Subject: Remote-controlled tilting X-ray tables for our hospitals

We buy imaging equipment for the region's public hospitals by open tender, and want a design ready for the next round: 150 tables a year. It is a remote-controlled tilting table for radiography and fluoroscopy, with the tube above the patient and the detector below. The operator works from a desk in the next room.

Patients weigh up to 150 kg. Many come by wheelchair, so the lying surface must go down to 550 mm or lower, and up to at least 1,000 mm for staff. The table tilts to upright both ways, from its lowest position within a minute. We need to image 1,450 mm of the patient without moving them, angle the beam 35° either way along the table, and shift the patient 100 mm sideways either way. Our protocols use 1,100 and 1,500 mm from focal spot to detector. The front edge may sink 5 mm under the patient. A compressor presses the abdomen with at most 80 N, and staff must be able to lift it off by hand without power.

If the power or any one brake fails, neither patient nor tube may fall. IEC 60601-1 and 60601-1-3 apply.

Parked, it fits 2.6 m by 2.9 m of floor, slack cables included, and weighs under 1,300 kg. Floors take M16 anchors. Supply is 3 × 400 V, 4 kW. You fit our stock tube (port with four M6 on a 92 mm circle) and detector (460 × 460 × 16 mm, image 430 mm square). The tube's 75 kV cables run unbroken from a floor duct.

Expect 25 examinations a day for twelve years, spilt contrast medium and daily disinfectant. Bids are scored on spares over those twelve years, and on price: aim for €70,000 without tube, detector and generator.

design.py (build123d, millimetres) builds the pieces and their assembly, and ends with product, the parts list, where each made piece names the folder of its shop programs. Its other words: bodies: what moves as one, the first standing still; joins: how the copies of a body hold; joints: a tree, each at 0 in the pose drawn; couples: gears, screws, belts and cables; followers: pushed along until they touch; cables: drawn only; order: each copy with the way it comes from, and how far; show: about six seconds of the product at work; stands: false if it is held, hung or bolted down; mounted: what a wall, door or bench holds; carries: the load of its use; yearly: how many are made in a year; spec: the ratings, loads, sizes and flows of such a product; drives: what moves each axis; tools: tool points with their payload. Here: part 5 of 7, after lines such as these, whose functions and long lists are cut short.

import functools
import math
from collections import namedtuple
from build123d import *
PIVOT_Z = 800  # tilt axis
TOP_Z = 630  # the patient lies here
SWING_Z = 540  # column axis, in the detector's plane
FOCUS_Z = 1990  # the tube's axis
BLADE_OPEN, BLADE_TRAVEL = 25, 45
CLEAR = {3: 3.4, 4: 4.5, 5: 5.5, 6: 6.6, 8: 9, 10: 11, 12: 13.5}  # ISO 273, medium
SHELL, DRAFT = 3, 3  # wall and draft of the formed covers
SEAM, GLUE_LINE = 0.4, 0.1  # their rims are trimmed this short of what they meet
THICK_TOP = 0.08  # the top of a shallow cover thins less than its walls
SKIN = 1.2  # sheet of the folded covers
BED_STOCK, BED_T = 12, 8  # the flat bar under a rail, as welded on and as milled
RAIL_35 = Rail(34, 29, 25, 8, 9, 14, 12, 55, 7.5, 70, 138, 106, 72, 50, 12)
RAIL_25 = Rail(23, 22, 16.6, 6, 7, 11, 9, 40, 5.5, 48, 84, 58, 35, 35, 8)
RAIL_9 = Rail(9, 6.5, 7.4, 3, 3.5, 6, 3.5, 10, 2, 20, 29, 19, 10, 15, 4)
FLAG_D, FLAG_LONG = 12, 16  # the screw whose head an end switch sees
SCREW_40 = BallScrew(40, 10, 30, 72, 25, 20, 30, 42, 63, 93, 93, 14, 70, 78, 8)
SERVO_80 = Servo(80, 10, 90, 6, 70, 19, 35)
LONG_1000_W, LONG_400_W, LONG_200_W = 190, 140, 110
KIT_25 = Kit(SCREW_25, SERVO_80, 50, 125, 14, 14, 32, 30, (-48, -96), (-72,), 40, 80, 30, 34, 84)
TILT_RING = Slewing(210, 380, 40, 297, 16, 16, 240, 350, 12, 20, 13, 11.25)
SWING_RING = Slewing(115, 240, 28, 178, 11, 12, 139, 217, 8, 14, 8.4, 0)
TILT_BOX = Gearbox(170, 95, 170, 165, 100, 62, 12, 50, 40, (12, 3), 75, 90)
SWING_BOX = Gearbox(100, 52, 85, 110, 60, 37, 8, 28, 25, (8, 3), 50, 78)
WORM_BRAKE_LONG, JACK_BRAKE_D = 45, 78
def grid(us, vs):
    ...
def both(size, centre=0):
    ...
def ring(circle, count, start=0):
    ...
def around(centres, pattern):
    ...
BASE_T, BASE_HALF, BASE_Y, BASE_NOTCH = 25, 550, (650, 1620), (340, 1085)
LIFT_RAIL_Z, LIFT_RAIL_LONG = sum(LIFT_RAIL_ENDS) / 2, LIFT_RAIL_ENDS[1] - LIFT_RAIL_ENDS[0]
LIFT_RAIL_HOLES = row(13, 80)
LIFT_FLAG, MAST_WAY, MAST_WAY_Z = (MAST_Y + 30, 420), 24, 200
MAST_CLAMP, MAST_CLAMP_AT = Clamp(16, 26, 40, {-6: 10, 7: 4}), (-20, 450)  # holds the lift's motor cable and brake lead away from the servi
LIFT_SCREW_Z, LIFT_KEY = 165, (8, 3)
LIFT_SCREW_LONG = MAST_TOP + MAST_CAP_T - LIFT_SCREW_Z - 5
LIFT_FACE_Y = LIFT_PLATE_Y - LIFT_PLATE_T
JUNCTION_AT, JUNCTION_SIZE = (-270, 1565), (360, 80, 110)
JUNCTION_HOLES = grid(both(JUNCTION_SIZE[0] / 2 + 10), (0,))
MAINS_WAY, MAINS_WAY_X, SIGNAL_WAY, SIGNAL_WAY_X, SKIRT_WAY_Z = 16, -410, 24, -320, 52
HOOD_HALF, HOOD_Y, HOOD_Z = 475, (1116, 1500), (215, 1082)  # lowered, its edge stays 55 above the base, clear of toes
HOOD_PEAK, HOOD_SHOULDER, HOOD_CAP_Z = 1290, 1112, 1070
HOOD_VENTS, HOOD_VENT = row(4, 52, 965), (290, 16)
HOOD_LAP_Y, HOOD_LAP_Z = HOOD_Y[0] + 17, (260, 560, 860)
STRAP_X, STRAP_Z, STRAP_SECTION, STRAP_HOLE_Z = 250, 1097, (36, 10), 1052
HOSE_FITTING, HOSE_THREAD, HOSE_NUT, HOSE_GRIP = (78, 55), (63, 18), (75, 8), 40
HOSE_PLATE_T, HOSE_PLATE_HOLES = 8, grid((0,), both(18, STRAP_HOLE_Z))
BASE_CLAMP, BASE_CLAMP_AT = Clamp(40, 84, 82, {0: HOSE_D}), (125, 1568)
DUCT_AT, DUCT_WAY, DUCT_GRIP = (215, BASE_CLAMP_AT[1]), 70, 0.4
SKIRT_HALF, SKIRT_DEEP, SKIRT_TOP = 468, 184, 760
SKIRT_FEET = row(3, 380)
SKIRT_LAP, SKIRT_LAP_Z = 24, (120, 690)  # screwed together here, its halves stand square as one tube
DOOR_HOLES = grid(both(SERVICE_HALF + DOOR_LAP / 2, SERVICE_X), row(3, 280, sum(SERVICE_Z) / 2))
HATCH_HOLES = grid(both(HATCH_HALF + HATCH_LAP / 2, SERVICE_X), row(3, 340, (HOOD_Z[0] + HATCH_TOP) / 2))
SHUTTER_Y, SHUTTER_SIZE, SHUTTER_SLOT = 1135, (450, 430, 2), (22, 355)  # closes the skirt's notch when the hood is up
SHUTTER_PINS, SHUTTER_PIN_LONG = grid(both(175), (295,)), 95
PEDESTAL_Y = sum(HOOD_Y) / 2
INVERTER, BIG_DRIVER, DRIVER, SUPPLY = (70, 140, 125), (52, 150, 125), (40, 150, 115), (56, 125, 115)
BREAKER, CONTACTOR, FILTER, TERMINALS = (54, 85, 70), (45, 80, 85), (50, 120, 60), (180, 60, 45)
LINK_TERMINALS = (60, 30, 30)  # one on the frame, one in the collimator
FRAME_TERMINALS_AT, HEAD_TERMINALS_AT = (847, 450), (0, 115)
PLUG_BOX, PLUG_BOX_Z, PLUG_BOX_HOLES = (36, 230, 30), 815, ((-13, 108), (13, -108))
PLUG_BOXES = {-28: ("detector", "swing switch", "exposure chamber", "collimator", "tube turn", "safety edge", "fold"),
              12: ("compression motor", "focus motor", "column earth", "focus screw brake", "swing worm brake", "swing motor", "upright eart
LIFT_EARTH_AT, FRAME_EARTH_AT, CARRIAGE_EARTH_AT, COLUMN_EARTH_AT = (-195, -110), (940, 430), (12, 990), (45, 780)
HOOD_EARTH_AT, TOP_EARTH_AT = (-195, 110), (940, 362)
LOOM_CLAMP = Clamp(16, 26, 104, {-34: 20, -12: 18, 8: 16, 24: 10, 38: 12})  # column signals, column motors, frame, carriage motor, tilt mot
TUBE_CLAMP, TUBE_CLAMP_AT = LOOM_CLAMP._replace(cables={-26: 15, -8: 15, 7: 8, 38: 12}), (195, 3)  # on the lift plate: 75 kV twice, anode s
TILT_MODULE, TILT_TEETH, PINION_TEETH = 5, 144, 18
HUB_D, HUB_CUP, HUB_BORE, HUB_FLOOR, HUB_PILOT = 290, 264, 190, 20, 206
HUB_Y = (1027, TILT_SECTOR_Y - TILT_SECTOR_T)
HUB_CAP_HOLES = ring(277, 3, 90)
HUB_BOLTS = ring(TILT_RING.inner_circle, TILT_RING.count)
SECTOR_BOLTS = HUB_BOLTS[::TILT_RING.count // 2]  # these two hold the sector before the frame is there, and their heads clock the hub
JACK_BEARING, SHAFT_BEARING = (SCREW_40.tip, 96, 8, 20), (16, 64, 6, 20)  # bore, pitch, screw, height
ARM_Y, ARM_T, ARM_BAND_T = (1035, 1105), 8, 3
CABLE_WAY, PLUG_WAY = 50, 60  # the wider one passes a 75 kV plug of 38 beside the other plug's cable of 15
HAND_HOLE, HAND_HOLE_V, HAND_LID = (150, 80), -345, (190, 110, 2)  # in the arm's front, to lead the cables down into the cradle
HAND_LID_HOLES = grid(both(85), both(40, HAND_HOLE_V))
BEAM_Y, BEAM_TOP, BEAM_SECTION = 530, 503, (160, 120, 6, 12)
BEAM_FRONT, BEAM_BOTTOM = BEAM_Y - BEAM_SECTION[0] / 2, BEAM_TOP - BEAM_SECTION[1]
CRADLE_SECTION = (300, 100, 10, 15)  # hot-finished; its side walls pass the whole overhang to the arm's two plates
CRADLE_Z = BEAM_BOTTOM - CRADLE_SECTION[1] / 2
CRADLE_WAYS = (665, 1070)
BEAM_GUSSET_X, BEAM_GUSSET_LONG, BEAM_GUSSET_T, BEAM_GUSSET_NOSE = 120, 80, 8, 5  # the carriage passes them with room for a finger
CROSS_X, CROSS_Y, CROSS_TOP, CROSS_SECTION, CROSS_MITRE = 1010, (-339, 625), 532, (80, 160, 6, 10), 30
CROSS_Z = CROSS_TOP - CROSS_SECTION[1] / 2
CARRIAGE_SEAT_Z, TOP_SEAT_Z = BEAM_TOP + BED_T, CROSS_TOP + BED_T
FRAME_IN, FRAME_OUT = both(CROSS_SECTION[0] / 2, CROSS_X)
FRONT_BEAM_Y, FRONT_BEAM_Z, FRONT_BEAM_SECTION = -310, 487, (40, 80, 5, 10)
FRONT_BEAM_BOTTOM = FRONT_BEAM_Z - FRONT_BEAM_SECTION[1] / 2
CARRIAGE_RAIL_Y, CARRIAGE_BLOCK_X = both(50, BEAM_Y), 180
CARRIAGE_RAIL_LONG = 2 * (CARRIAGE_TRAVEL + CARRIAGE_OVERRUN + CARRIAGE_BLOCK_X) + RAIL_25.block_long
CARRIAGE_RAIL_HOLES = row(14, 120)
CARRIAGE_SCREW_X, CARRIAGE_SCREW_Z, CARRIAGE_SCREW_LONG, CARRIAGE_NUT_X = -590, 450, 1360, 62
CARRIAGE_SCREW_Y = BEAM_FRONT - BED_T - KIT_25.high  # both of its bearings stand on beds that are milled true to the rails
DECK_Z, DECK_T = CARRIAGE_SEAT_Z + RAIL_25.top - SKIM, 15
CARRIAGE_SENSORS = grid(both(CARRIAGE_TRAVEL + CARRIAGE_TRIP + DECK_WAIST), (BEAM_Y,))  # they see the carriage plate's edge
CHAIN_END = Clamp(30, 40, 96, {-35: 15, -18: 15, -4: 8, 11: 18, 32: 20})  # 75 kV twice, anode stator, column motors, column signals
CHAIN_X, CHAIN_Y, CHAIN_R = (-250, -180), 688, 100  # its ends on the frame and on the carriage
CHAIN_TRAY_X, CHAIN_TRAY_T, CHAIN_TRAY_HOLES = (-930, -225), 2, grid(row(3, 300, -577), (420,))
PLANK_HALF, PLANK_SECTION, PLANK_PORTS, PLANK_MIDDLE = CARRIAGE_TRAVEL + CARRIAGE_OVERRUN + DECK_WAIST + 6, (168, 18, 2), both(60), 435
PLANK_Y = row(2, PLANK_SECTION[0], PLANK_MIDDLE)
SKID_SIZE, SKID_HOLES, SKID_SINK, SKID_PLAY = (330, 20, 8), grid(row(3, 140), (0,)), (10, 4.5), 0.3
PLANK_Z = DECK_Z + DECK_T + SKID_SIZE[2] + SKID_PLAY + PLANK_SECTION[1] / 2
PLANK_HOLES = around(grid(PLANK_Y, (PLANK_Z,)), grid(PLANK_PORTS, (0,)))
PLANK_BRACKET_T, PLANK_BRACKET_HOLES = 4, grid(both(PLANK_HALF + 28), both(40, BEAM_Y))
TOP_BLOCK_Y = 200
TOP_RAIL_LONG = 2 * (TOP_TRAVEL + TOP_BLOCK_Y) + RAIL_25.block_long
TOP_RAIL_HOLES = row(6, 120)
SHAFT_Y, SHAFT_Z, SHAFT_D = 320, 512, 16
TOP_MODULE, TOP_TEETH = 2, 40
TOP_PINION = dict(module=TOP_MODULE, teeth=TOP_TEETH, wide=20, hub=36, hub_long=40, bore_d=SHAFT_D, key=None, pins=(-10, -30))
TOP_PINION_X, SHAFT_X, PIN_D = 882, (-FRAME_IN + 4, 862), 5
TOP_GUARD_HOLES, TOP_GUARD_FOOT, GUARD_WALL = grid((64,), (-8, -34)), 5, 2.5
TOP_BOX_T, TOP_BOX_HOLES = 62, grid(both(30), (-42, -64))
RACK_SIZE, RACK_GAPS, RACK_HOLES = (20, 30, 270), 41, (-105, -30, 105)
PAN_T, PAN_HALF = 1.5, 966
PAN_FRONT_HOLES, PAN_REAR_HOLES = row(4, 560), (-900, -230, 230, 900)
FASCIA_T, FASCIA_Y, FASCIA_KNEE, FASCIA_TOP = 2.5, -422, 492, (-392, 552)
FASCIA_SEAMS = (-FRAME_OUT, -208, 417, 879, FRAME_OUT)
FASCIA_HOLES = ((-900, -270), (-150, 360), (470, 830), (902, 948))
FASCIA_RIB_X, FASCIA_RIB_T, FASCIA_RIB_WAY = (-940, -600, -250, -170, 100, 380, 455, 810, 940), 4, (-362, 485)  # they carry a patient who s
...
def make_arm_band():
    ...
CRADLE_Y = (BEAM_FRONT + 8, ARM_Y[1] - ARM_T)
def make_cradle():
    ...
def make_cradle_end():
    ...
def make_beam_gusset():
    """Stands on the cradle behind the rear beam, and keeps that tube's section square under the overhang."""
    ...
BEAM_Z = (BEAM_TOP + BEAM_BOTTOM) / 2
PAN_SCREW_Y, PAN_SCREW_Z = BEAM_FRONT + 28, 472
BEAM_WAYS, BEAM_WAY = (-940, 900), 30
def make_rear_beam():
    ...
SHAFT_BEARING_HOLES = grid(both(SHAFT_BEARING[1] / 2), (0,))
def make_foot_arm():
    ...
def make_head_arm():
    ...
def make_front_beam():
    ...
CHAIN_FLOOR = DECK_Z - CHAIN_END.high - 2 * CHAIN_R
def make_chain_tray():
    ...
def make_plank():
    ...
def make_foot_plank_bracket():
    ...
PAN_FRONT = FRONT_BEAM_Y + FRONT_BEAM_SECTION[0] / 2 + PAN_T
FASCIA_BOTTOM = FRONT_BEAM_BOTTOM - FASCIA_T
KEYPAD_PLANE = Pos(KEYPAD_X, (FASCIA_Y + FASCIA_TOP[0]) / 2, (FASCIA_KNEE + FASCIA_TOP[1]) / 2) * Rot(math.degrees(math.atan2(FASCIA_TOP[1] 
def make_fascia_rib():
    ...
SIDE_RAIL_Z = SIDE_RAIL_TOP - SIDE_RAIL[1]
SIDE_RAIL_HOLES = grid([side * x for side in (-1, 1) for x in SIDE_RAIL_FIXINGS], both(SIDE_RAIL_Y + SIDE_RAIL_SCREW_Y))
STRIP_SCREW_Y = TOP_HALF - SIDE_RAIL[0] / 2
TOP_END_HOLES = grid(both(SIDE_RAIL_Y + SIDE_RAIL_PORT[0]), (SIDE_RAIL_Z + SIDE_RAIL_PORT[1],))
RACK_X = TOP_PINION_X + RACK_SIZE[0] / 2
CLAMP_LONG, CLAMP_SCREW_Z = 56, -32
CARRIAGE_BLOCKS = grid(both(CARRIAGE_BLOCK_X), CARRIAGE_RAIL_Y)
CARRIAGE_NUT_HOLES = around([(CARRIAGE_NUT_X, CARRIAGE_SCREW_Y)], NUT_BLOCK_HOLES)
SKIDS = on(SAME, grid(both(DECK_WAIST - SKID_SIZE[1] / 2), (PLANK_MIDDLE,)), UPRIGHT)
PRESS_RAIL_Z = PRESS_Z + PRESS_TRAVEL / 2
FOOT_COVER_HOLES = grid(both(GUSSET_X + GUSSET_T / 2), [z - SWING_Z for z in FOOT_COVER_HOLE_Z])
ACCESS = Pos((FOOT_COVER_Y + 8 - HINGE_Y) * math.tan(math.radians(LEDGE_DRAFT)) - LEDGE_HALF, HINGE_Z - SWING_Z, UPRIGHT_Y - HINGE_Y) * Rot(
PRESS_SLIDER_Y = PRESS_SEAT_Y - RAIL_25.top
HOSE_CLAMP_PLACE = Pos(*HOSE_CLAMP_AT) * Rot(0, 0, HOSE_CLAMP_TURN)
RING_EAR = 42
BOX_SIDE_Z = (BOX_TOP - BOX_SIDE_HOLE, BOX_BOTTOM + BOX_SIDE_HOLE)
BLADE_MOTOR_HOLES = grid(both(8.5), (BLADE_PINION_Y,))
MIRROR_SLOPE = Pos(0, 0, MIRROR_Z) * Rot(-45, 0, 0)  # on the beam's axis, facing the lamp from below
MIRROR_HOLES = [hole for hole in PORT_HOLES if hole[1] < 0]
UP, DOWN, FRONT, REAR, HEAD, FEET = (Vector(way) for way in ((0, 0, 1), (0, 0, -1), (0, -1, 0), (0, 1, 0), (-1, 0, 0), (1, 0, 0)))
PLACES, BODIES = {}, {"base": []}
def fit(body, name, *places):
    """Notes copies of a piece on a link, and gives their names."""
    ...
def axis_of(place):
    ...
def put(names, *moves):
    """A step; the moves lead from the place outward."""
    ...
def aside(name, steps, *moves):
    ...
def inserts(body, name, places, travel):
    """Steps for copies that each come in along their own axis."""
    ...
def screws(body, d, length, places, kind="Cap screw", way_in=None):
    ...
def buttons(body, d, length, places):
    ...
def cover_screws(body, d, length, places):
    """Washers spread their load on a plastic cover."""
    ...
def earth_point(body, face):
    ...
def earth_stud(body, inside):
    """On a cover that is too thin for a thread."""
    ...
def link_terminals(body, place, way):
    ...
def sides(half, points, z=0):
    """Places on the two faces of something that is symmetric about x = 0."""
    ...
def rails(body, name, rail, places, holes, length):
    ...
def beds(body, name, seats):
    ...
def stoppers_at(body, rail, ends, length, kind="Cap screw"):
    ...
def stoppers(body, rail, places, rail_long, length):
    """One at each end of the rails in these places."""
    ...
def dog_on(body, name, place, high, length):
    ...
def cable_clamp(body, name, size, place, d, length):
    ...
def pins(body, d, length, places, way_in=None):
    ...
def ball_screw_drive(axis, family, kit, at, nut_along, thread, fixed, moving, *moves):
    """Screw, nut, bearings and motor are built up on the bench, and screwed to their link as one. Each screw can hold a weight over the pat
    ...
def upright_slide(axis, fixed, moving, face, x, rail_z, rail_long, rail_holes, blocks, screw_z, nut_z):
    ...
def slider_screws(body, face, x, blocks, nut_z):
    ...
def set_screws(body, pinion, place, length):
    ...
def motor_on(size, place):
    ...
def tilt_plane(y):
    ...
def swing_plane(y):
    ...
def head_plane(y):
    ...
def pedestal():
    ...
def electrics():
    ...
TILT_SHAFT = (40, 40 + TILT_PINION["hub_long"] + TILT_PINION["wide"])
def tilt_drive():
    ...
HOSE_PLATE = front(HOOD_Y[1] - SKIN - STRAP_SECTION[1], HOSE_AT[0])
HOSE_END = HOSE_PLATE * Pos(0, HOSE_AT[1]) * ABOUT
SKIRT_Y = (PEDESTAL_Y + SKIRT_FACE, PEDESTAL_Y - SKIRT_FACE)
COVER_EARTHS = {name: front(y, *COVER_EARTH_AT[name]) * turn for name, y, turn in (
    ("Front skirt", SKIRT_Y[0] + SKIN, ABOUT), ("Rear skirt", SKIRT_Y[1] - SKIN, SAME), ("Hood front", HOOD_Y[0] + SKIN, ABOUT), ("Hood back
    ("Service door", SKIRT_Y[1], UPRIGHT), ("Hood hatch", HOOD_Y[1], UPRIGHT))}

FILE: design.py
def pedestal_covers():
    skirt, straps = level(BASE_T, y=PEDESTAL_Y), grid(both(STRAP_X), (STRAP_HOLE_Z,))
    inside, edge = PEDESTAL_Y - SKIRT_DEEP - 1 + SKIN, SHUTTER_SIZE[0] / 2
    tracks = Pos(edge, inside, BASE_T), Pos(-edge, inside, SKIRT_TOP) * ABOUT
    vents = [(PEDESTAL_Y, sum(HOOD_VENTS) / len(HOOD_VENTS))]
    return [
        *inserts("lift", f"Standoff M8x{SHUTTER_PIN_LONG}", on(front(LIFT_FACE_Y), SHUTTER_PINS), 12),
        *aside("front skirt", [
            put(fit("base", "Front skirt", skirt)),
            put(fit("base", "Shutter track", *tracks), 30 * REAR),
            put(fit("shutter", "Shutter", front(SHUTTER_Y)), 750 * UP),
            *earth_stud("base", COVER_EARTHS["Front skirt"]),
        ], 300 * FRONT),
        *aside("rear skirt", [
            put(fit("base", "Rear skirt", skirt * HALF_TURN)),
            *earth_stud("base", COVER_EARTHS["Rear skirt"]),
        ], 300 * REAR),
        *inserts("base", "Mains grommet", [front(SKIRT_Y[1], MAINS_WAY_X, SKIRT_WAY_Z) * ABOUT], 20),
        *inserts("base", "Signal grommet", [front(SKIRT_Y[1], SIGNAL_WAY_X, SKIRT_WAY_Z) * ABOUT], 20),
        *inserts("base", "Sheet screw", sides(SKIRT_HALF, grid((PEDESTAL_Y + SKIRT_LAP / 2,), SKIRT_LAP_Z)), 10),
        *aside("service door", [
            put(fit("base", "Service door", front(SKIRT_Y[1] + SKIN))),
            *earth_stud("base", COVER_EARTHS["Service door"]),
        ], 50 * REAR),
        *inserts("base", "Sheet screw", on(front(SKIRT_Y[1] + SKIN), DOOR_HOLES, ABOUT), 10),
        *screws("base", 6, 12, on(level(BASE_T + SKIN), grid(SKIRT_FEET, both(SKIRT_FOOT_Y, PEDESTAL_Y)))),
        put(fit("base", "Junction box", level(BASE_T, *JUNCTION_AT)), 150 * UP),
        *screws("base", 6, 16, on(level(BASE_T + 4), around([JUNCTION_AT], JUNCTION_HOLES))),
        *inserts("base", "Duct bush", [level(BASE_T, *DUCT_AT)], 40),
        *cable_clamp("base", "Base hose clamp", BASE_CLAMP, level(BASE_T, *BASE_CLAMP_AT), 6, 100),
        put(fit("lift", "Hood strap", Pos(-STRAP_X, 0)), 100 * UP),
        *aside("hose strap", [
            put(fit("lift", "Hood strap", Pos(STRAP_X, 0))),
            put(fit("lift", "Hose plate", HOSE_PLATE), 30 * FRONT),
            *screws("lift", 6, 16, on(HOSE_PLATE * level(HOSE_PLATE_T), HOSE_PLATE_HOLES)),
            *inserts("lift", "Hose fitting", [HOSE_END], 40),
            *inserts("lift", "Hose fitting nut", [HOSE_END * level(-HOSE_PLATE_T) * ABOUT], 40),
        ], 250 * UP),
        *screws("lift", 5, 20, on(level(STRAP_Z + STRAP_SECTION[1]), around(grid(both(STRAP_X), (0,)), STRAP_HOLES))),
        *aside("hood front", [
            put(fit("lift", "Hood front", SAME)),
            *earth_stud("lift", COVER_EARTHS["Hood front"]),
        ], 100 * FRONT),
        *aside("hood back", [
            put(fit("lift", "Hood back", SAME)),
            *inserts("lift", "Vent mesh", sides(SKIN - HOOD_HALF, vents), 30),
            *earth_stud("lift", COVER_EARTHS["Hood back"]),
        ], 450 * REAR),
        *buttons("lift", 5, 10, on(front(HOOD_Y[0]), straps) + on(front(HOOD_Y[1]), straps, ABOUT)),
        *inserts("lift", "Sheet screw", sides(HOOD_HALF, grid((HOOD_LAP_Y,), HOOD_LAP_Z)), 10),
        *aside("hood hatch", [
            put(fit("lift", "Hood hatch", front(HOOD_Y[1] + SKIN))),
            *earth_stud("lift", COVER_EARTHS["Hood hatch"]),
        ], 50 * REAR),
        *inserts("lift", "Sheet screw", on(front(HOOD_Y[1] + SKIN), HATCH_HOLES, ABOUT), 10),
        put(fit("lift", "Hood cap", level(HOOD_CAP_Z, y=PEDESTAL_Y)), 250 * UP),
        *cover_screws("lift", 5, 12, on(level(HOOD_PEAK), [CAP_SCREW_AT])),
    ]


TOP_GEARMOTOR, SHAFT_BEARING_AT = right(FRAME_IN, SHAFT_Y, SHAFT_Z) * ABOUT, right(-FRAME_IN, SHAFT_Y, SHAFT_Z)

def frame():
    pinions = right(TOP_PINION_X, SHAFT_Y, SHAFT_Z), right(-TOP_PINION_X, SHAFT_Y, SHAFT_Z) * ABOUT
    carriage_kit = Location(Plane((CARRIAGE_SCREW_X, CARRIAGE_SCREW_Y, CARRIAGE_SCREW_Z), x_dir=(0, 0, 1), z_dir=(1, 0, 0)))
    rail_end, hub = (CARRIAGE_RAIL_LONG + RAIL_25.block_long) / 2 + 10, TOP_PINION["hub"]
    top_rails, carriage_rails = on(level(TOP_SEAT_Z), grid(both(CROSS_X), (0,)), UPRIGHT), on(level(CARRIAGE_SEAT_Z), grid((0,), CARRIAGE_RAIL_Y))
    screw_seats = on(front(BEAM_FRONT - BED_T), grid(SCREW_BED_X, (CARRIAGE_SCREW_Z,)), HALF_TURN)
    return [
        *aside("frame", [
            put(fit("frame", "Hub", tilt_plane(HUB_Y[1]))),
            put(fit("frame", "Arm back", tilt_plane(ARM_Y[1])), 100 * FRONT),
            put(fit("frame", "Cradle", level(CRADLE_Z)), 100 * FRONT),  # welded all round to the back while the arm is still open
            put(fit("frame", "Arm band", tilt_plane(ARM_Y[1] - ARM_T)), 700 * FRONT),
            put(fit("frame", "Arm front", tilt_plane(ARM_Y[0] + ARM_T)), 700 * FRONT),
            put(fit("frame", "Cradle end", front(CRADLE_Y[0], z=CRADLE_Z)), 30 * FRONT),
            put(fit("frame", "Rear beam", Pos(0, BEAM_Y, BEAM_Z)), 50 * UP),
            put(fit("frame", "Beam gusset", *[right(x, BEAM_FRONT + BEAM_SECTION[0], BEAM_BOTTOM) for x in (-BEAM_GUSSET_X - BEAM_GUSSET_T, BEAM_GUSSET_X)]), 50 * UP),
            put(fit("frame", "Foot arm", Pos(CROSS_X, 0, CROSS_Z)), 50 * FEET),
            put(fit("frame", "Head arm", Pos(-CROSS_X, 0, CROSS_Z)), 50 * HEAD),
            put(fit("frame", "Front beam", Pos(0, FRONT_BEAM_Y, FRONT_BEAM_Z)), 150 * UP),
            put(fit("frame", "Fascia rib", *[right(x - FASCIA_RIB_T / 2) for x in FASCIA_RIB_X]), 100 * FRONT),
            *beds("frame", "Carriage bed", carriage_rails),
            *beds("frame", "Bracket bed", screw_seats[:1]),
            *beds("frame", "Support bed", screw_seats[1:]),
            *beds("frame", "Top bed", top_rails),
        ], 150 * FRONT),
        *screws("frame", 12, 90, on(tilt_plane(HUB_Y[1] - HUB_FLOOR), [hole for hole in HUB_BOLTS if hole not in SECTOR_BOLTS])),
        put(fit("frame", "Hub liner", level(PIVOT_Z - HUB_CUP / 2, y=CRADLE_WAYS[1])), 80 * UP, 100 * FRONT),
        put(fit("frame", "Cradle liner", level(BEAM_BOTTOM, y=CRADLE_WAYS[1])), (PIVOT_Z + HAND_HOLE_V - BEAM_BOTTOM) * UP, 100 * FRONT),
        put(fit("frame", "Arm lid", tilt_plane(ARM_Y[0])), 30 * FRONT),
        *buttons("frame", 5, 10, on(tilt_plane(ARM_Y[0] - HAND_LID[2]), HAND_LID_HOLES)),
        put(fit("frame", "Hub cap", tilt_plane(HUB_Y[0])), 30 * FRONT),
        *buttons("frame", 5, 12, on(tilt_plane(HUB_Y[0] - 2), HUB_CAP_HOLES)),
        *inserts("frame", "Tube plug", on(front(CROSS_Y[1]), grid(both(CROSS_X), (CROSS_Z,)), ABOUT), 30),
        *inserts("frame", "Large grommet", [front(BEAM_FRONT + BEAM_SECTION[0], z=BEAM_Z) * ABOUT], 30),
        *inserts("frame", "Beam grommet", on(front(BEAM_FRONT), grid(BEAM_WAYS, (BEAM_Z,))), 30),
        *inserts("frame", "Cradle grommet", [right(-CRADLE_SECTION[0] / 2, CHAIN_Y, CRADLE_Z) * ABOUT, level(BEAM_BOTTOM, y=CRADLE_WAYS[0])], 30),
        *link_terminals("frame", front(BEAM_FRONT, *FRAME_TERMINALS_AT), 60 * FRONT),
        *earth_point("frame", front(BEAM_FRONT, *FRAME_EARTH_AT)),
        *aside("chain tray", [
            put(fit("frame", "Chain tray", SAME)),
            put(fit("frame", "Chain end", level(CHAIN_FLOOR, CHAIN_X[0], CHAIN_Y)), 60 * UP),
            *screws("frame", 5, 12, on(level(CHAIN_FLOOR - CHAIN_TRAY_T, CHAIN_X[0], CHAIN_Y), clamp_holes(CHAIN_END), OVER)),
        ], 100 * REAR),
        *buttons("frame", 5, 8, on(front(BEAM_FRONT + BEAM_SECTION[0] + CHAIN_TRAY_T), CHAIN_TRAY_HOLES, ABOUT)),
        *rails("frame", "Carriage rail", RAIL_25, carriage_rails, CARRIAGE_RAIL_HOLES, 20),
        *[put(fit("carriage", "Size 25 block", *on(level(CARRIAGE_SEAT_Z), grid((x,), CARRIAGE_RAIL_Y))), (rail_end - x) * FEET, 60 * UP) for x in both(CARRIAGE_BLOCK_X)],
        *stoppers("frame", RAIL_25, carriage_rails[:1], CARRIAGE_RAIL_LONG, 25),
        *inserts("frame", "Carriage switch", on(level(BEAM_TOP), CARRIAGE_SENSORS), 30),
        *ball_screw_drive("Carriage", "Carriage", KIT_25, carriage_kit, CARRIAGE_NUT_X - CARRIAGE_SCREW_X, CARRIAGE_SCREW_LONG, "frame", "carriage", 120 * FRONT),
        *aside("top drive", [
            put(fit("cross shaft", "Cross shaft", Pos(0, SHAFT_Y, SHAFT_Z))),
            put(fit("frame", "Top guard", pinions[0]), 50 * FEET),
            put(fit("frame", "Top guard", pinions[1]), 150 * HEAD),
            put(fit("cross shaft", "Top pinion", pinions[0]), 150 * FEET),
            put(fit("cross shaft", "Top pinion", pinions[1]), 150 * HEAD),
            put(fit("frame", "Top gearmotor", TOP_GEARMOTOR) + fit("cross shaft", "Top gearmotor shaft", TOP_GEARMOTOR), 60 * FEET),
            put(fit("frame", "Shaft bearing", SHAFT_BEARING_AT) + fit("cross shaft", "Shaft race", SHAFT_BEARING_AT), 40 * HEAD),
            *pins("cross shaft", PIN_D, hub, [pin for place in pinions for pin in on(place * front(hub / 2), grid((0,), TOP_PINION["pins"]), ABOUT)], way_in=50),
        ], 150 * UP),
        *cover_screws("frame", 5, 12, [head for place in pinions for head in on(place * level(FRAME_IN - TOP_PINION_X - TOP_GUARD_FOOT), TOP_GUARD_HOLES, OVER)]),
        *screws("frame", 6, 70, on(TOP_GEARMOTOR * level(TOP_BOX_T), TOP_BOX_HOLES)),
        *screws("frame", 6, 16, on(SHAFT_BEARING_AT * level(10), SHAFT_BEARING_HOLES)),
        *rails("frame", "Top rail", RAIL_25, top_rails, TOP_RAIL_HOLES, 20),
        put(fit("top", "Size 25 block", *on(level(TOP_SEAT_Z), grid(both(CROSS_X), both(TOP_BLOCK_Y)), UPRIGHT)), 700 * FRONT),
        *stoppers("frame", RAIL_25, top_rails, TOP_RAIL_LONG, 25),
    ]


def frame_covers():
    stop, fascias = front(FASCIA_Y, *STOP_AT), ("Head fascia", "Foot fascia", "Corner fascia")
    return [
        *aside("keypad", [
            put(fit("frame", "Keypad fascia", SAME)),
            put(fit("frame", "Keypad", KEYPAD_PLANE) + fit("frame", "Angle display", KEYPAD_PLANE * level(KEYPAD_SIZE[2], *DISPLAY_AT)), 20 * axis_of(KEYPAD_PLANE)),
            *inserts("frame", "Stop button", [stop], 60),
            *inserts("frame", "Stop button nut", [stop * level(-FASCIA_T) * ABOUT], 60),
        ], 150 * FRONT),
        put([copy for name in fascias for copy in fit("frame", name, SAME)], 150 * FRONT),
        *buttons("frame", 5, 8, on(level(FASCIA_BOTTOM), grid(sum(FASCIA_HOLES, ()), (FRONT_BEAM_Y,)), OVER)),
        put(fit("frame", "Corner flap", Pos(sum(FASCIA_SEAMS[3:]) / 2, *FASCIA_TOP)), 50 * FRONT),
        put(fit("frame", "Head end cover", right(-FRAME_OUT - 2)), 30 * HEAD),
        *buttons("frame", 6, 10, on(right(-FRAME_OUT - 2), END_COVER_HOLES, ABOUT)),
        *inserts("frame", "Standoff M6x40", on(right(FRAME_OUT), END_COVER_HOLES), 12),
        put(fit("frame", "Foot end cover", right(FRAME_OUT + SEAM)), 60 * FEET),
        *cover_screws("frame", 6, 16, on(right(FRAME_OUT + END_COVER_DEEP + THICK_TOP), END_COVER_HOLES)),
    ]


SWING_GEARBOX = swing_plane(UPRIGHT_Y) * Pos(*SWING_PINION_AT) * ABOUT
SWING_WORM_BRAKE = SWING_GEARBOX * worm_end(SWING_BOX)
SWING_CLOCK = Rot(0, 0, -SWING_MESH - 180 / PINION_TEETH)  # a gap of the pinion faces the sector
SWING_SHAFT = (20, 20 + SWING_PINION["hub_long"] + SWING_PINION["wide"])
DECK_TOP = DECK_Z + DECK_T


def swing_drive():
    bearing, pinion = swing_plane(SWING_RING_Y) * ABOUT, SWING_GEARBOX * SWING_CLOCK * level(SWING_SHAFT[0] + SWING_PINION["hub_long"])
    unit = fit("carriage", "Swing gearbox", SWING_GEARBOX) + fit("swing pinion", "Swing gearbox shaft", SWING_GEARBOX * SWING_CLOCK) + fit("carriage", "Swing worm brake", SWING_WORM_BRAKE)
    return [
        put(unit + fit("carriage", "Swing motor", motor_on(SWING_BOX, SWING_GEARBOX)), 200 * FRONT),
        *screws("carriage", 8, 30, on(SWING_GEARBOX * level(UPRIGHT_T), gearbox_holes(SWING_BOX))),
        put(fit("swing pinion", "Swing pinion", pinion), 60 * REAR),
        *set_screws("swing pinion", SWING_PINION, pinion, 10),
        put(fit("carriage", "Swing bearing outer ring", bearing) + fit("column", "Swing bearing inner ring", bearing), 60 * REAR),
        *screws("carriage", 8, 30, on(bearing * level(SWING_RING.wide - SWING_RING.sink), ring(SWING_RING.outer_circle, SWING_RING.count))),
        put(fit("column", "Swing spacer", bearing * level(SWING_RING.wide)), 40 * REAR),
        *inserts("carriage", "Swing switch", on(swing_plane(UPRIGHT_BACK), [SWING_SENSOR], ABOUT), 50),
        *stoppers_at("carriage", RAIL_35, [swing_plane(UPRIGHT_BACK) * stop * OVER for stop in SWING_STOPS], 35, "Button screw"),
        *aside("swing sector", [
            put(fit("column", "Swing sector", swing_plane(FLANGE_Y))),
            *screws("column", FLAG_D, FLAG_LONG, on(swing_plane(SWING_SECTOR_Y), SWING_FLAGS)),
            *dog_on("column", "Swing dog", swing_plane(SWING_SECTOR_Y) * SWING_DOG, SWING_DOG_HIGH, 25),
        ], 60 * REAR),
        *inserts("carriage", f"Standoff M6x{SWING_COVER_POST}", on(swing_plane(UPRIGHT_BACK), SWING_COVER_HOLES, ABOUT), 12),
        *[put(fit("carriage", f"{end} swing cover", swing_plane(UPRIGHT_BACK + SEAM) * ABOUT), 80 * REAR) for end in ("Head", "Foot")],
        *cover_screws("carriage", 6, 16, on(swing_plane(UPRIGHT_BACK + SWING_COVER_DEEP + THICK_TOP), SWING_COVER_HOLES, ABOUT)),
        *screws("column", 8, 45, on(swing_plane(FLANGE_Y), ring(SWING_RING.inner_circle, SWING_RING.count), ABOUT)),
        *aside("column", [
            put(fit("column", "Column flange", swing_plane(FLANGE_Y + FLANGE_T))),
            put(fit("column", "Column cheek", *[right(x, z=SWING_Z) for x in both((COLUMN_SECTION[0] + CHEEK_T) / 2, -CHEEK_T / 2)]), 30 * REAR),
            put(fit("column", "Column mast", Pos(0, COLUMN_MIDDLE)), 100 * REAR),
            *beds("column", "Focus bed", [front(FOCUS_SEAT_Y, z=FOCUS_RAIL_Z) * UPRIGHT]),
            *cable_clamp("column", "Hose clamp", HOSE_CLAMP, front(COLUMN_Y) * HOSE_CLAMP_PLACE, 6, 70),
            *earth_point("column", front(COLUMN_Y, *COLUMN_EARTH_AT)),
            *inserts("column", "Column grommet", [right(-COLUMN_SECTION[0] / 2, COLUMN_MIDDLE, COLUMN_HOSE_Z) * ABOUT], 30),
            *inserts("column", "Brake grommet", [front(FOCUS_SEAT_Y, z=BRAKE_WAY_Z)], 30),
            *upright_slide("Focus", "column", "slider", FOCUS_SEAT_Y, 0, FOCUS_RAIL_Z, FOCUS_RAIL_LONG, FOCUS_RAIL_HOLES, SLIDER_BLOCK_Z, FOCUS_SCREW_Z, SLIDER_NUT_Z),
        ], 50 * REAR),
        *screws("column", 12, 30, on(swing_plane(FLANGE_Y + FLANGE_T), FLANGE_HOLES, ABOUT)),
    ]


FOLD = right(NOSE_X + NOSE_T, HINGE_Y, HINGE_Z) * ABOUT


def carriage():
    grid_top, slide = DECK_TOP + CHAMBER_T + GRID_T, "compression slide"
    skids, plug_boxes = [level(DECK_TOP) * skid for skid in SKIDS], on(front(UPRIGHT_Y), grid(PLUG_BOXES, (PLUG_BOX_Z,)))
    return [
        put(fit("carriage", "Nut shim", level(DECK_Z, *CARRIAGE_NUT_SEAT)), 30 * UP),
        *aside("carriage", [
            put(fit("carriage", "Carriage plate", level(DECK_Z))),
            put(fit("carriage", "Upright", swing_plane(UPRIGHT_BACK)), 30 * REAR),
            put(fit("carriage", "Gusset", right(-GUSSET_X - GUSSET_T), right(GUSSET_X)), 200 * FRONT),
            *aside("receptor", [
                put(fit("carriage", "Receptor tray", level(DECK_Z))),
                put(fit("carriage", "Detector", level(DECK_Z - TRAY_DEEP + TRAY_T)), 50 * UP),
                *buttons("carriage", 5, 8, on(level(DECK_Z - TRAY_DEEP), DETECTOR_HOLES, OVER)),
            ], 50 * DOWN),
            *screws("carriage", 5, 12, on(level(DECK_Z - TRAY_T), TRAY_HOLES, OVER)),
            put(fit("carriage", "Chain end", level(DECK_Z, CHAIN_X[1], CHAIN_Y) * ABOUT), 30 * DOWN),
            *screws("carriage", 5, 25, on(level(DECK_TOP, CHAIN_X[1], CHAIN_Y), clamp_holes(CHAIN_END))),
            put(fit("carriage", "Exposure chamber", level(DECK_TOP)), 30 * UP),
            put(fit("carriage", "Scatter grid", level(DECK_TOP + CHAMBER_T)), 30 * UP),
            put(fit("carriage", "Grid frame", level(grid_top)), 30 * UP),
            *screws("carriage", 4, 25, on(level(grid_top + GRID_FRAME_T), GRID_HOLES)),
            *upright_slide("Compression", "carriage", slide, PRESS_SEAT_Y, PRESS_X, PRESS_RAIL_Z, PRESS_RAIL_LONG, PRESS_RAIL_HOLES, (PRESS_Z,), PRESS_SCREW_Z, PRESS_NUT_Z),
            put(fit(slide, "Compression slider", Pos(PRESS_X, PRESS_SLIDER_Y, PRESS_Z)), 60 * FRONT),
            *slider_screws(slide, PRESS_SEAT_Y, PRESS_X, (PRESS_Z,), PRESS_NUT_Z),
            *swing_drive(),
            *inserts("carriage", "Plug box", plug_boxes, 60),
            *screws("carriage", 4, 40, [head for box in plug_boxes for head in on(box * level(PLUG_BOX[2]), PLUG_BOX_HOLES)]),
            put(fit("carriage", "Pocket wall", SAME), 50 * UP),
            *screws("carriage", 5, 12, on(level(DECK_TOP + POCKET_T), POCKET_HOLES)),
            put(fit(slide, "Compression nose", right(NOSE_X, HINGE_Y, HINGE_Z)), 250 * FRONT),
            *screws(slide, 6, 25, on(right(NOSE_X), NOSE_HOLES, ABOUT)),
            *screws(slide, 10, 16, on(right(NOSE_X, HINGE_Y, HINGE_Z), [PARK_STOP], ABOUT)),
            put(fit(slide, "Fold actuator", FOLD) + fit("compression arm", "Fold output", FOLD), 25 * FEET, 200 * FRONT),
            *screws(slide, 4, 20, on(FOLD * level(NOSE_T), ring(FOLD_CIRCLE, 4, 45))),
            *earth_point("carriage", front(UPRIGHT_Y, *CARRIAGE_EARTH_AT)),
        ], 200 * UP),
        *buttons("carriage", 6, 20, on(level(DECK_TOP), around(CARRIAGE_BLOCKS, block_holes(RAIL_25)))),
        *buttons("carriage", 8, 30, on(level(DECK_TOP), CARRIAGE_NUT_HOLES)),
        *inserts("carriage", "Plank skid", skids, 30),
        *buttons("carriage", 5, 12, [head for skid in skids for head in on(skid * level(SKID_SIZE[2] - SKID_SINK[1]), SKID_HOLES)]),
        *aside("foot cover", [
            put(fit("carriage", "Foot cover", swing_plane(UPRIGHT_Y))),
            put(fit("carriage", "Safety edge", level(PRESS_NOTCH[1][0], y=LEDGE_Y + SHELL / 2)), 100 * UP),
        ], 6 * UP, 250 * FRONT),
        *cover_screws("carriage", 5, 12, on(swing_plane(FOOT_COVER_Y), FOOT_COVER_HOLES)),
        *inserts("carriage", "Grease cap", [front(FOOT_COVER_Y, *GREASE_AT)], 20),
    ]


def compression_arm():
    arm, hinge, clutch = "compression arm", Pos(0, HINGE_Y, HINGE_Z), FOLD * level(FOLD_OUT)
    cover, tongue = hinge * front(HOLDER_DEEP - SHELL - PRESS_BAR[1] / 2), hinge * right(-PRESS_BAR[0] / 2 - TONGUE_T)
    face = cover * level(HOLDER_DEEP + GLUE_LINE, y=PRESS_REACH)
    return [
        *aside("cone", [
            put(fit(arm, "Clutch hub", clutch)),
            put(fit(arm, "Arm tongue", tongue), 70 * FEET),
            put(fit(arm, "Clutch nut", clutch * level(PRESS_BAR[0])), 60 * FEET),
            put(fit(arm, "Compression arm", hinge), 60 * FEET),
            *screws(arm, 6, 25, on(tongue, TONGUE_HOLES, ABOUT)),
            put(fit(arm, "Arm cover", cover), 50 * FRONT),
            *cover_screws(arm, 5, 12, on(cover * level(HOLDER_DEEP), HOLDER_HOLES)),
            put(fit(arm, "Cone ring", face), 30 * FRONT),
            put(fit(arm, "Cone", face * level(CONE_RING[1])), 30 * FRONT),
        ], 6 * HEAD, 200 * UP),
        *screws(arm, 5, 60, on(clutch * level(PRESS_BAR[0]), FOLD_OUTPUT), way_in=280),
        *pins(arm, PIN_D, 60, on(clutch * level(PRESS_BAR[0]), FOLD_PINS), way_in=280),
        *inserts("carriage", "Hole plug", [swing_plane(UPRIGHT_Y) * ACCESS], 20),
    ]


def drive_covers():
    near, far = (Pos(0, y, PLANK_Z) for y in PLANK_Y)
    return [
        put(fit("frame", "Belly pan", SAME), 150 * DOWN),
        *buttons("frame", 5, 8, on(level(BEAM_BOTTOM - PAN_T), grid(PAN_REAR_HOLES, (PAN_SCREW_Y,)), OVER) + on(front(PAN_FRONT), grid(PAN_FRONT_HOLES, (PAN_SCREW_Z,)), ABOUT)),
        put(fit("frame", "Foot plank bracket", SAME) + fit("frame", "Head plank bracket", SAME), 120 * UP),
        *screws("frame", 6, 12, on(level(BEAM_TOP + PLANK_BRACKET_T), PLANK_BRACKET_HOLES)),
        put(fit("frame", "Plank", far), 150 * FRONT, 100 * UP, 900 * FRONT),
        put(fit("frame", "Plank", near), 100 * UP, 900 * FRONT),
        *buttons("frame", 5, 16, sides(PLANK_HALF + PLANK_BRACKET_T, PLANK_HOLES)),
        *inserts("frame", "Standoff M6x25", on(level(FRONT_BEAM_BOTTOM + FRONT_BEAM_SECTION[1]), SILL_POSTS), 12),
        put(fit("frame", "Front sill", SAME), 100 * UP),
        *buttons("frame", 6, 10, on(level(FASCIA_TOP[1] + SILL_T), SILL_POSTS)),
    ]


FOCUS, TURN = level(FOCUS_Z), head_plane(TURN_Y[1])
DRUM_POST, HOOD_POST = DRUM_HIGH - SHELL - NECK_SECTION[1] // 2, HEAD_HIGH - SHELL + PORT_Z


def tube_arm():
    return [
        *aside("tube arm", [
            put(fit("slider", "Tube arm", FOCUS)),
            put(fit("slider", "Arm tip flange", head_plane(NECK_Y[0])), 30 * FRONT),
            put(fit("slider", "Arm root flange", head_plane(NECK_Y[1] + NECK_FLANGE_T)), 30 * REAR),
            put(fit("slider", "Focus slider", Pos(0, SLIDER_Y)), 30 * REAR),
            *screws("slider", 10, 35, on(head_plane(SLIDER_Y - 11), NECK_FIXINGS, ABOUT), way_in=50),
        ], 60 * FRONT),
        *slider_screws("slider", FOCUS_SEAT_Y, 0, SLIDER_BLOCK_Z, SLIDER_NUT_Z),
        put(fit("slider", "Slider cover", SAME), 52 * FRONT, 200 * FEET),
        *buttons("slider", 4, 10, sides(SLIDER_SECTION[0] / 2 + SKIN, SLIDER_COVER_HOLES)),
        put(fit("slider", "Arm blend", FOCUS), 30 * FRONT),
        *cover_screws("slider", 4, 10, on(FOCUS * level(-NECK_SECTION[1] / 2 - BLEND_T), BLEND_HOLES, OVER)),
        put(fit("column", "Column cap", SAME), 300 * UP),
        *inserts("column", "Cap grommet", [front(COLUMN_Y + COLUMN_SECTION[1] + SKIN, *HEAD_HOSE_AT) * ABOUT], 20),
        *buttons("column", 5, 8, sides(COLUMN_SECTION[0] / 2 + SKIN, COLUMN_CAP_HOLES)),
        put(fit("slider", "Turn actuator", TURN) + fit("head", "Turn output", TURN), 30 * FRONT),
        *screws("slider", 8, 20, on(TURN * level(10), TURN_HOLES)),
        *aside("yoke", [
            put(fit("head", "Yoke", head_plane(TURN_Y[0]))),
            put(fit("head", "Ring saddle", *[right(x, z=FOCUS_Z) for x in both(RING_X)]), 30 * FRONT),
            *screws("head", 8, 30, on(head_plane(TURN_Y[0]), YOKE_HOLES, ABOUT)),
        ], 30 * FRONT),
        *screws("head", 8, 25, on(head_plane(TURN_Y[0] - YOKE_T), TURN_OUTPUT)),
        put([copy for name in ("Tube housing", "Tube insert", "Tube anode", "Tube cathode", "Tube stator") for copy in fit("head", name, FOCUS)], 150 * FRONT),
        put(fit("head", "Ring cap", *[right(x, z=FOCUS_Z) for x in both(RING_X)]), 120 * FRONT),
        *screws("head", 6, 55, on(head_plane(-RING_EAR), grid(both(RING_X), both(RING_SCREW_Z)))),
        *inserts("head", "Angle plug", [head_plane(HV_SOCKET_Y) * Pos(x, 0) * turn for x, turn in zip(both(HV_SOCKET_X), (OVER, ABOUT))], 60),
        *inserts("head", f"Standoff M4x{HOOD_POST}", on(FOCUS * level(-PORT_Z), HEAD_HOLES), 12),
        put(fit("head", "Upper hood", FOCUS), 200 * UP),
        put(fit("head", "Lower hood", FOCUS * ABOUT), 120 * DOWN),
        *cover_screws("head", 4, 10, on(FOCUS * level(HEAD_HIGH), HEAD_HOLES) + on(FOCUS * level(-HEAD_LOW), HEAD_HOLES, OVER)),
    ]

def drum():
    return [
        *inserts("slider", f"Standoff M4x{DRUM_POST}", [place for turn in (SAME, ABOUT) for place in on(FOCUS * turn * level(NECK_SECTION[1] / 2), grid((0,), DRUM_HOLE_Y), UPRIGHT)], 12),
        *inserts("slider", "Drum half", [FOCUS * turn * level(SEAM) for turn in (SAME, ABOUT)], 160),
        *cover_screws("slider", 4, 10, [place for turn in (SAME, ABOUT) for place in on(FOCUS * turn * level(DRUM_HIGH + THICK_TOP), grid((0,), DRUM_HOLE_Y))]),
    ]


DECK_Z_FROM_FOCUS = [BOX_TOP - BOX_T - k * (DECK_POST + BLADE_DECK_T) for k in (0, 1, 2)]
BLADE_DECKS = {"long": FOCUS * level(DECK_Z_FROM_FOCUS[1]), "cross": FOCUS * level(DECK_Z_FROM_FOCUS[2]) * UPRIGHT}
BLADE_GEAR_Z = BLADE_DECK_T + RAIL_9.top - 0.5


def blade_deck(pair):
    deck, low, high, gear = BLADE_DECKS[pair], f"{pair} blade", f"{pair} counter blade", f"{pair} blade pinion"
    floor, seat, motor = deck * level(BLADE_DECK_T), deck * level(BLADE_DECK_T + RAIL_9.top), deck * Pos(0, BLADE_PINION_Y)
    leaf = BLADE_OPEN + BLADE_WIDE / 2
    blocks, pinion = on(SAME, grid(both(leaf), (BLADE_RAIL_Y,))), motor * level(BLADE_GEAR_Z)
    return aside(f"{pair} blades", [
        put(fit("head", "Blade deck", deck)),
        put(fit("head", "Lead mask", deck), 30 * DOWN),
        *rails("head", "Blade rail", RAIL_9, [floor * Pos(0, BLADE_RAIL_Y)], BLADE_RAIL_HOLES, 6),
        put(fit(low, "Size 9 block", floor * blocks[0]) + fit(high, "Size 9 block", floor * blocks[1]), 200 * axis_of(deck * Rot(0, 90, 0))),
        *inserts("head", "Standoff M3x6", on(floor, BLADE_STOPS), 10),
        put(fit("head", "Blade motor", motor) + fit(gear, "Blade motor shaft", motor), 40 * DOWN),
        *screws("head", 3, 6, on(floor, BLADE_MOTOR_HOLES)),
        put(fit(gear, "Blade pinion", pinion), 30 * UP),
        *set_screws(gear, BLADE_PINION, pinion, 5),
        put(fit(low, "Low blade", seat * Pos(-BLADE_OPEN, 0)), 30 * UP),
        *screws(low, 3, 6, on(seat * blocks[0] * level(BLADE_T), block_holes(RAIL_9))),
        put(fit(high, "Blade shim", seat * blocks[1]), 30 * UP),
        put(fit(high, "High blade", seat * Pos(BLADE_OPEN, 0, BLADE_LIFT)), 30 * UP),
        *screws(high, 3, 10, on(seat * blocks[1] * level(BLADE_LIFT + BLADE_T), block_holes(RAIL_9))),
        put(fit(low, "Lead leaf", seat * Pos(-leaf, 0, BLADE_T)) + fit(high, "Lead leaf", seat * Pos(leaf, 0, BLADE_LIFT + BLADE_T)), 30 * UP),
    ], 100 * DOWN)


def collimator():
    top, bottom, face = FOCUS * level(BOX_TOP), FOCUS * level(BOX_BOTTOM) * ABOUT, head_plane(BOX_Y[0])
    posts = [on(FOCUS * level(z), BOX_POSTS, OVER) for z in DECK_Z_FROM_FOCUS]
    filter_rails = [bottom * turn * level(2, -FILTER_RAIL_X) for turn in (SAME, HALF_TURN)]
    plungers = [rail * right(FILTER_RAIL[0] / 2 - FILTER_GROOVE[0], z=FILTER_RAIL[2] / 2) for rail in filter_rails]
    return [
        put(fit("head", "Beam filter", top * level(COLLAR_T)), 30 * DOWN),
        put(fit("head", "Port collar", top), 30 * DOWN),
        *aside("lamp plate", [
            put(fit("head", "Collimator top", top)),
            put(fit("head", "Field lamp", top * level(-BOX_T, y=LAMP_HOLES[0][1])), 60 * DOWN),
            *cover_screws("head", 4, 10, on(top, LAMP_HOLES)),
            put(fit("head", "Lead cone", top), 30 * UP),
            *link_terminals("head", top * level(-BOX_T, *HEAD_TERMINALS_AT) * ABOUT, 60 * DOWN),
        ], 30 * DOWN),
        *screws("head", 6, 30, on(top * level(-BOX_T), [hole for hole in PORT_HOLES if hole not in MIRROR_HOLES], OVER)),
        *aside("mirror", [
            put(fit("head", "Mirror bracket", FOCUS)),
            *inserts("head", "Mirror", [FOCUS * MIRROR_SLOPE * Pos(0, 7)], 20),
        ], 80 * DOWN),
        *screws("head", 6, 30, on(top * level(-BOX_T - MIRROR_BRACKET_T), MIRROR_HOLES, OVER)),
        *inserts("head", f"Standoff M4x{DECK_POST}", posts[0], 12),
        *blade_deck("long"),
        *inserts("head", f"Standoff M4x{DECK_POST}", posts[1], 12),
        *blade_deck("cross"),
        *inserts("head", f"Standoff M4x{DECK_POST}", posts[2], 12),
        put(fit("head", "Collimator bottom", bottom), 40 * DOWN),
        *buttons("head", 4, 10, on(bottom, BOX_POSTS)),
        put(fit("head", "Exit window", bottom), 20 * DOWN),
        put(fit("head", "Filter rail", *filter_rails), 20 * DOWN),
        *buttons("head", 4, 16, on(bottom * level(2 + FILTER_RAIL[2]), WINDOW_HOLES)),
        *[put(fit("head", "Ball plunger", place), -20 * axis_of(place)) for place in plungers],
        *aside("collimator front", [
            put(fit("head", "Collimator front", FOCUS)),
            put(fit("head", "Front lining", FOCUS), 220 * REAR),
            *inserts("head", "Collimator knob", on(face, KNOBS), 30),
            *inserts("head", "Lamp button", on(face, [LAMP_BUTTON]), 30),
            *inserts("head", "Panel nut", on(face * level(-SKIN), [*KNOBS, LAMP_BUTTON], ABOUT), 30),
        ], 220 * FRONT),
        *aside("collimator back", [
            put(fit("head", "Collimator back", FOCUS)),
            put(fit("head", "Back lining", FOCUS), 150 * FRONT),
        ], 130 * REAR, 300 * DOWN),
        *inserts("head", "Small grommet", [front(BOX_Y[1], z=FOCUS_Z + BOX_WAY_Z) * ABOUT], 20),
        *buttons("head", 4, 6, sides(BOX_HALF, grid(sum(BOX_SIDE_HOLE_Y, ()), BOX_SIDE_Z), FOCUS_Z)),
    ]


TOP_EARTH = level(SADDLE_Z, *TOP_EARTH_AT) * OVER


def on_side_rails(x):
    return [Pos(x, -TOP_HALF, SIDE_RAIL_TOP) * HALF_TURN, Pos(x, TOP_HALF, SIDE_RAIL_TOP)]


def table_top():
    saddle_top, middle = SADDLE_Z + SADDLE_T, sum(TOP_X) / 2
    clamps = [*on_side_rails(STRIP_CLAMP_X[0]), on_side_rails(STRIP_CLAMP_X[1])[1]]
    bar, ends = level(SHOE_TOP + SHOULDER_T), (TOP_X[0] - TOP_END_T, TOP_X[1] + TOP_END_T)
    return [
        put(fit("top", "Rack", *on(right(0, SHAFT_Y, SHAFT_Z + TOP_MODULE * TOP_TEETH / 2), [(0, 0, x) for x in both(RACK_X)], OVER)), 50 * UP),
        *aside("foot saddle", [
            put(fit("top", "Saddle", level(SADDLE_Z, CROSS_X))),
            *earth_point("top", TOP_EARTH),
        ], 50 * UP),
        put(fit("top", "Saddle", level(saddle_top, -CROSS_X) * ABOUT), 50 * UP),
        *screws("top", 6, 22, on(level(saddle_top), around(grid(both(CROSS_X), both(TOP_BLOCK_Y)), block_holes(RAIL_25)))),
        *screws("top", 5, 25, on(level(saddle_top, y=SHAFT_Y), grid(both(RACK_X), RACK_HOLES))),
        put(fit("top", "Rear side rail", Pos(0, SIDE_RAIL_Y, SIDE_RAIL_Z)) + fit("top", "Front side rail", Pos(0, -SIDE_RAIL_Y, SIDE_RAIL_Z)), 80 * UP),
        *screws("top", 8, 20, on(level(SIDE_RAIL_Z + 6), SIDE_RAIL_HOLES), way_in=80),
        put(fit("top", "Table panel", level(TOP_Z - PANEL_THICK, middle)), 2300 * HEAD),
        put(fit("top", "Top end plate", right(ends[0]), right(TOP_X[1])), 80 * UP),
        *buttons("top", 5, 20, on(right(ends[0]), TOP_END_HOLES, ABOUT) + on(right(ends[1]), TOP_END_HOLES)),
        put(fit("top", "Edge strip", *on_side_rails(sum(STRIP_X) / 2)), 50 * UP),
        *screws("top", 5, 10, on(level(SIDE_RAIL_TOP + 3), grid(STRIP_HOLES, both(STRIP_SCREW_Y))), way_in=40),
        put(fit("top", "Strip clamp", *clamps), 1350 * HEAD),
        *screws("top", 6, 12, [place * front(12, z=CLAMP_SCREW_Z) * ABOUT for place in clamps], "Set screw"),
        put(fit("top", "Shoulder shoe", *on_side_rails(SHOULDER_X)), 400 * HEAD),
        *inserts("top", "Shoe knob", [place * front(out, side * x, SHOE_SCREW_Z) * ABOUT for side, place in zip((-1, 1), on_side_rails(SHOULDER_X)) for x, out in zip(SHOULDER_KNOBS, (20, SHOE_T))], 25),
        put(fit("top", "Foot shoe", *on_side_rails(FOOT_X)), 160 * FEET),
        *inserts("top", "Foot lock knob", [place * front(LOCK_STUD - INDEX_HOLE[1], z=SHOE_SCREW_Z) * ABOUT for place in on_side_rails(FOOT_X)], 25),
        *aside("shoulder rest", [
            put(fit("top", "Shoulder bar", level(SHOE_TOP, SHOULDER_X))),
            put(fit("top", "Shoulder post", *on(bar, PAD_AT)), 20 * UP),
            *screws("top", 8, 25, on(level(SHOE_TOP), PAD_AT, OVER)),
            put(fit("top", "Shoulder pad", *on(bar, PAD_AT)), 130 * UP),
            *inserts("top", "Pad knob", on(bar * level(PAD_HIGH), PAD_AT), 25),
        ], 50 * UP),
        *screws("top", 8, 25, on(bar * Pos(SHOULDER_X, 0), grid(SHOULDER_FIXINGS, both(SHOE_Y)))),
        put(fit("top", "Foot angle", level(SHOE_TOP, FOOT_PLATE_X)), 50 * UP),
        *screws("top", 8, 25, on(level(SHOE_TOP + FOOT_ANGLE[2], FOOT_X), grid(FOOT_FIXINGS, both(SHOE_Y)))),
        put(fit("top", "Foot plate", right(FOOT_PLATE_X - FOOT_PLATE_T)), 30 * HEAD),
        *screws("top", 8, 20, on(right(FOOT_PLATE_X + FOOT_ANGLE[2]), FOOT_PLATE_HOLES)),
        *inserts("top", "Standoff M6x40", [right(FOOT_PLATE_X, z=FOOT_KNOB_Z)], 12),
        put(fit("top", "Footboard cover", right(FOOT_PLATE_X)), 70 * FEET),
        *inserts("top", "Footboard knob", [right(FOOT_PLATE_X + FOOT_COVER_DEEP + THICK_TOP, z=FOOT_KNOB_Z)], 20),
    ]


ORDER = [*pedestal(), *electrics(), *tilt_drive(), *pedestal_covers(), *frame(), *carriage(), *compression_arm(), *drive_covers(), *tube_arm(), *collimator(), *drum(), *table_top(), *frame_covers()]


def placed(name, piece):
    return [place * piece for place in PLACES[name]]


if __name__ == "__main__":
    assembly = Compound(children=[
        *placed("Base plate", make_base_plate()),  # Base plate
        *placed("Mast", make_mast()),  # Mast
        *placed("Mast cap", make_mast_cap()),  # Mast cap
        *placed("Lift bed", make_lift_bed()),  # Lift bed
        *placed("Head plate", make_head_plate()),  # Head plate
        *placed("Lift plate", make_lift_plate()),  # Lift plate
        *placed("Lift rib", make_lift_rib()),  # Lift rib
        *placed("Lift stiffener", make_lift_stiffener()),  # Lift stiffener
        *placed("Nut shelf", make_nut_shelf()),  # Nut shelf
        *placed("Hood strap", make_hood_strap()),  # Hood strap
        *placed("Hose plate", make_hose_plate()),  # Hose plate
        *placed("Electrics plate", make_electrics_plate()),  # Electrics plate
        *placed("Shutter", make_shutter()),  # Shutter
        *placed("Front skirt", make_front_skirt()),  # Front skirt
        *placed("Rear skirt", make_rear_skirt()),  # Rear skirt
        *placed("Service door", make_service_door()),  # Service door
        *placed("Hood front", make_hood_front()),  # Hood front
        *placed("Hood back", make_hood_back()),  # Hood back
        *placed("Hood hatch", make_hood_hatch()),  # Hood hatch
        *placed("Hood cap", make_hood_cap()),  # Hood cap
        *placed("Control board", make_control_board()),  # Control board
        *placed("Lift rail", make_rail(RAIL_35, LIFT_RAIL_LONG, LIFT_RAIL_HOLES)),  # Lift rail
        *placed("Size 35 block", make_block(RAIL_35)),  # Size 35 block
        *placed("Size 35 stopper", make_stopper(RAIL_35)),  # Size 35 stopper
        *placed("Size 25 stopper", make_stopper(RAIL_25)),  # Size 25 stopper
        *placed("Shutter track", make_shutter_track()),  # Shutter track
        *placed("Vent mesh", make_vent_mesh()),  # Vent mesh
        *placed("Lift switch", make_sensor(18)),  # Lift switch
        *placed("Lift gearbox", make_jack()),  # Lift gearbox
        *placed("Lift motor", make_servo(SERVO_80, LONG_1000_W, False)),  # Lift motor
        *placed("Lift worm brake", make_worm_brake(JACK_BRAKE_D)),  # Lift worm brake
        *placed("Lift worm wheel", make_jack_wheel()),  # Lift worm wheel
        *placed("Lift ball screw", make_ball_screw(SCREW_40, LIFT_SCREW_LONG, LIFT_KEY)),  # Lift ball screw
        *placed("Lift ball nut", make_ball_nut(SCREW_40)),  # Lift ball nut
        *placed("Lift safety nut", make_safety_nut(SCREW_40)),  # Lift safety nut
        *placed("Lift top bearing", make_flange_bearing(*JACK_BEARING)),  # Lift top bearing
        *placed("Lift top race", make_inner_ring(JACK_BEARING[0], 2, JACK_BEARING[3])),  # Lift top race
        *placed("Tilt inverter", make_device(INVERTER)),  # Tilt inverter
        *placed("Large servo driver", make_device(BIG_DRIVER)),  # Large servo driver
        *placed("Servo driver", make_device(DRIVER)),  # Servo driver
        *placed("Power supply", make_device(SUPPLY)),  # Power supply
        *placed("Circuit breaker", make_device(BREAKER)),  # Circuit breaker
        *placed("Contactor", make_device(CONTACTOR)),  # Contactor
        *placed("Mains filter", make_device(FILTER)),  # Mains filter
        *placed("Terminal rail", make_device(TERMINALS)),  # Terminal rail
        *placed("Earth lug", make_earth_lug()),  # Earth lug
        *placed("Toothed washer", washer(4)),  # Toothed washer
        *placed("Link terminals", make_device(LINK_TERMINALS)),  # Link terminals
        *placed("Plug box", make_plug_box(max(map(len, PLUG_BOXES.values())))),  # Plug box
        *placed("Loom clamp", make_cable_clamp(LOOM_CLAMP, CLEAR[4])),  # Loom clamp
        *placed("Hose clamp", make_cable_clamp(HOSE_CLAMP, CLEAR[6])),  # Hose clamp
        *placed("Base hose clamp", make_cable_clamp(BASE_CLAMP, CLEAR[6])),  # Base hose clamp
        *placed("Tube cable clamp", make_cable_clamp(TUBE_CLAMP, CLEAR[4])),  # Tube cable clamp
        *placed("Mast clamp", make_cable_clamp(MAST_CLAMP, CLEAR[4])),  # Mast clamp
        *placed("Chain end", make_cable_clamp(CHAIN_END, 5, 12)),  # Chain end
        *placed("Chain tray", make_chain_tray()),  # Chain tray
        *placed("Large grommet", make_grommet(CABLE_WAY, 6)),  # Large grommet
        *placed("Beam grommet", make_grommet(BEAM_WAY, 6)),  # Beam grommet
        *placed("Mast grommet", make_grommet(MAST_WAY, 8)),  # Mast grommet
        *placed("Small grommet", make_grommet(BOX_WAY, SKIN)),  # Small grommet
        *placed("Mains grommet", make_grommet(MAINS_WAY, SKIN)),  # Mains grommet
        *placed("Signal grommet", make_grommet(SIGNAL_WAY, SKIN)),  # Signal grommet
        *placed("Cradle grommet", make_grommet(PLUG_WAY, CRADLE_SECTION[2])),  # Cradle grommet
        *placed("Column grommet", make_grommet(PLUG_WAY, COLUMN_SECTION[2])),  # Column grommet
        *placed("Hub liner", make_hub_liner()),  # Hub liner
        *placed("Cradle liner", make_cradle_liner()),  # Cradle liner
        *placed("Duct bush", make_duct_bush()),  # Duct bush
        *placed("Hose fitting", make_hose_fitting()),  # Hose fitting
        *placed("Hose fitting nut", make_panel_nut(HOSE_THREAD[0], *HOSE_NUT)),  # Hose fitting nut
        *placed("Cap grommet", make_grommet(PLUG_WAY, COLUMN_SECTION[2] + SKIN)),  # Cap grommet
        *placed("Brake grommet", make_grommet(BRAKE_WAY, BED_T + COLUMN_SECTION[2])),  # Brake grommet
        *placed("Junction box", make_junction_box()),  # Junction box
        *placed("Keypad", make_keypad()),  # Keypad
        *placed("Angle display", make_slab(DISPLAY_SIZE, (), 0, radius=2)),  # Angle display
        *placed("Stop button", make_panel_control(34, 22, 22, 50)),  # Stop button
        *placed("Stop button nut", make_panel_nut(22, 27, 5)),  # Stop button nut
        *placed("Tilt gearbox", make_gearbox(TILT_BOX)),  # Tilt gearbox
        *placed("Tilt gearbox shaft", make_gearbox_shaft(TILT_BOX, *TILT_SHAFT)),  # Tilt gearbox shaft
        *placed("Tilt motor", make_induction_motor()),  # Tilt motor
        *placed("Tilt brake", make_motor_brake()),  # Tilt brake
        *placed("Tilt worm brake", make_worm_brake(TILT_BOX.brake)),  # Tilt worm brake
        *placed("Tilt encoder", make_motor_encoder()),  # Tilt encoder
        *placed("Tilt pinion", make_tilt_pinion()),  # Tilt pinion
        *placed("End switch", make_sensor(36)),  # End switch
        *placed("Tilt bearing outer ring", make_outer_ring(TILT_RING)),  # Tilt bearing outer ring
        *placed("Tilt bearing inner ring", make_roller_ring(TILT_RING)),  # Tilt bearing inner ring
        *placed("Tilt spacer", make_tilt_spacer()),  # Tilt spacer
        *placed("Tilt sector", make_tilt_sector()),  # Tilt sector
        *placed("Tilt dog", make_tilt_dog()),  # Tilt dog
        *placed("Hub", make_hub()),  # Hub
        *placed("Hub cap", make_hub_cap()),  # Hub cap
        *placed("Arm back", make_arm_back()),  # Arm back
        *placed("Arm band", make_arm_band()),  # Arm band
        *placed("Arm front", make_arm_front()),  # Arm front
        *placed("Arm lid", make_arm_lid()),  # Arm lid
        *placed("Cradle", make_cradle()),  # Cradle
        *placed("Cradle end", make_cradle_end()),  # Cradle end
        *placed("Beam gusset", make_beam_gusset()),  # Beam gusset
        *placed("Rear beam", make_rear_beam()),  # Rear beam
        *placed("Foot arm", make_foot_arm()),  # Foot arm
        *placed("Head arm", make_head_arm()),  # Head arm
        *placed("Front beam", make_front_beam()),  # Front beam
        *placed("Fascia rib", make_fascia_rib()),  # Fascia rib
        *placed("Carriage bed", make_carriage_bed()),  # Carriage bed
        *placed("Bracket bed", make_bracket_bed()),  # Bracket bed
        *placed("Support bed", make_support_bed()),  # Support bed
        *placed("Top bed", make_top_bed()),  # Top bed
        *placed("Plank", make_plank()),  # Plank
        *placed("Foot plank bracket", make_foot_plank_bracket()),  # Foot plank bracket
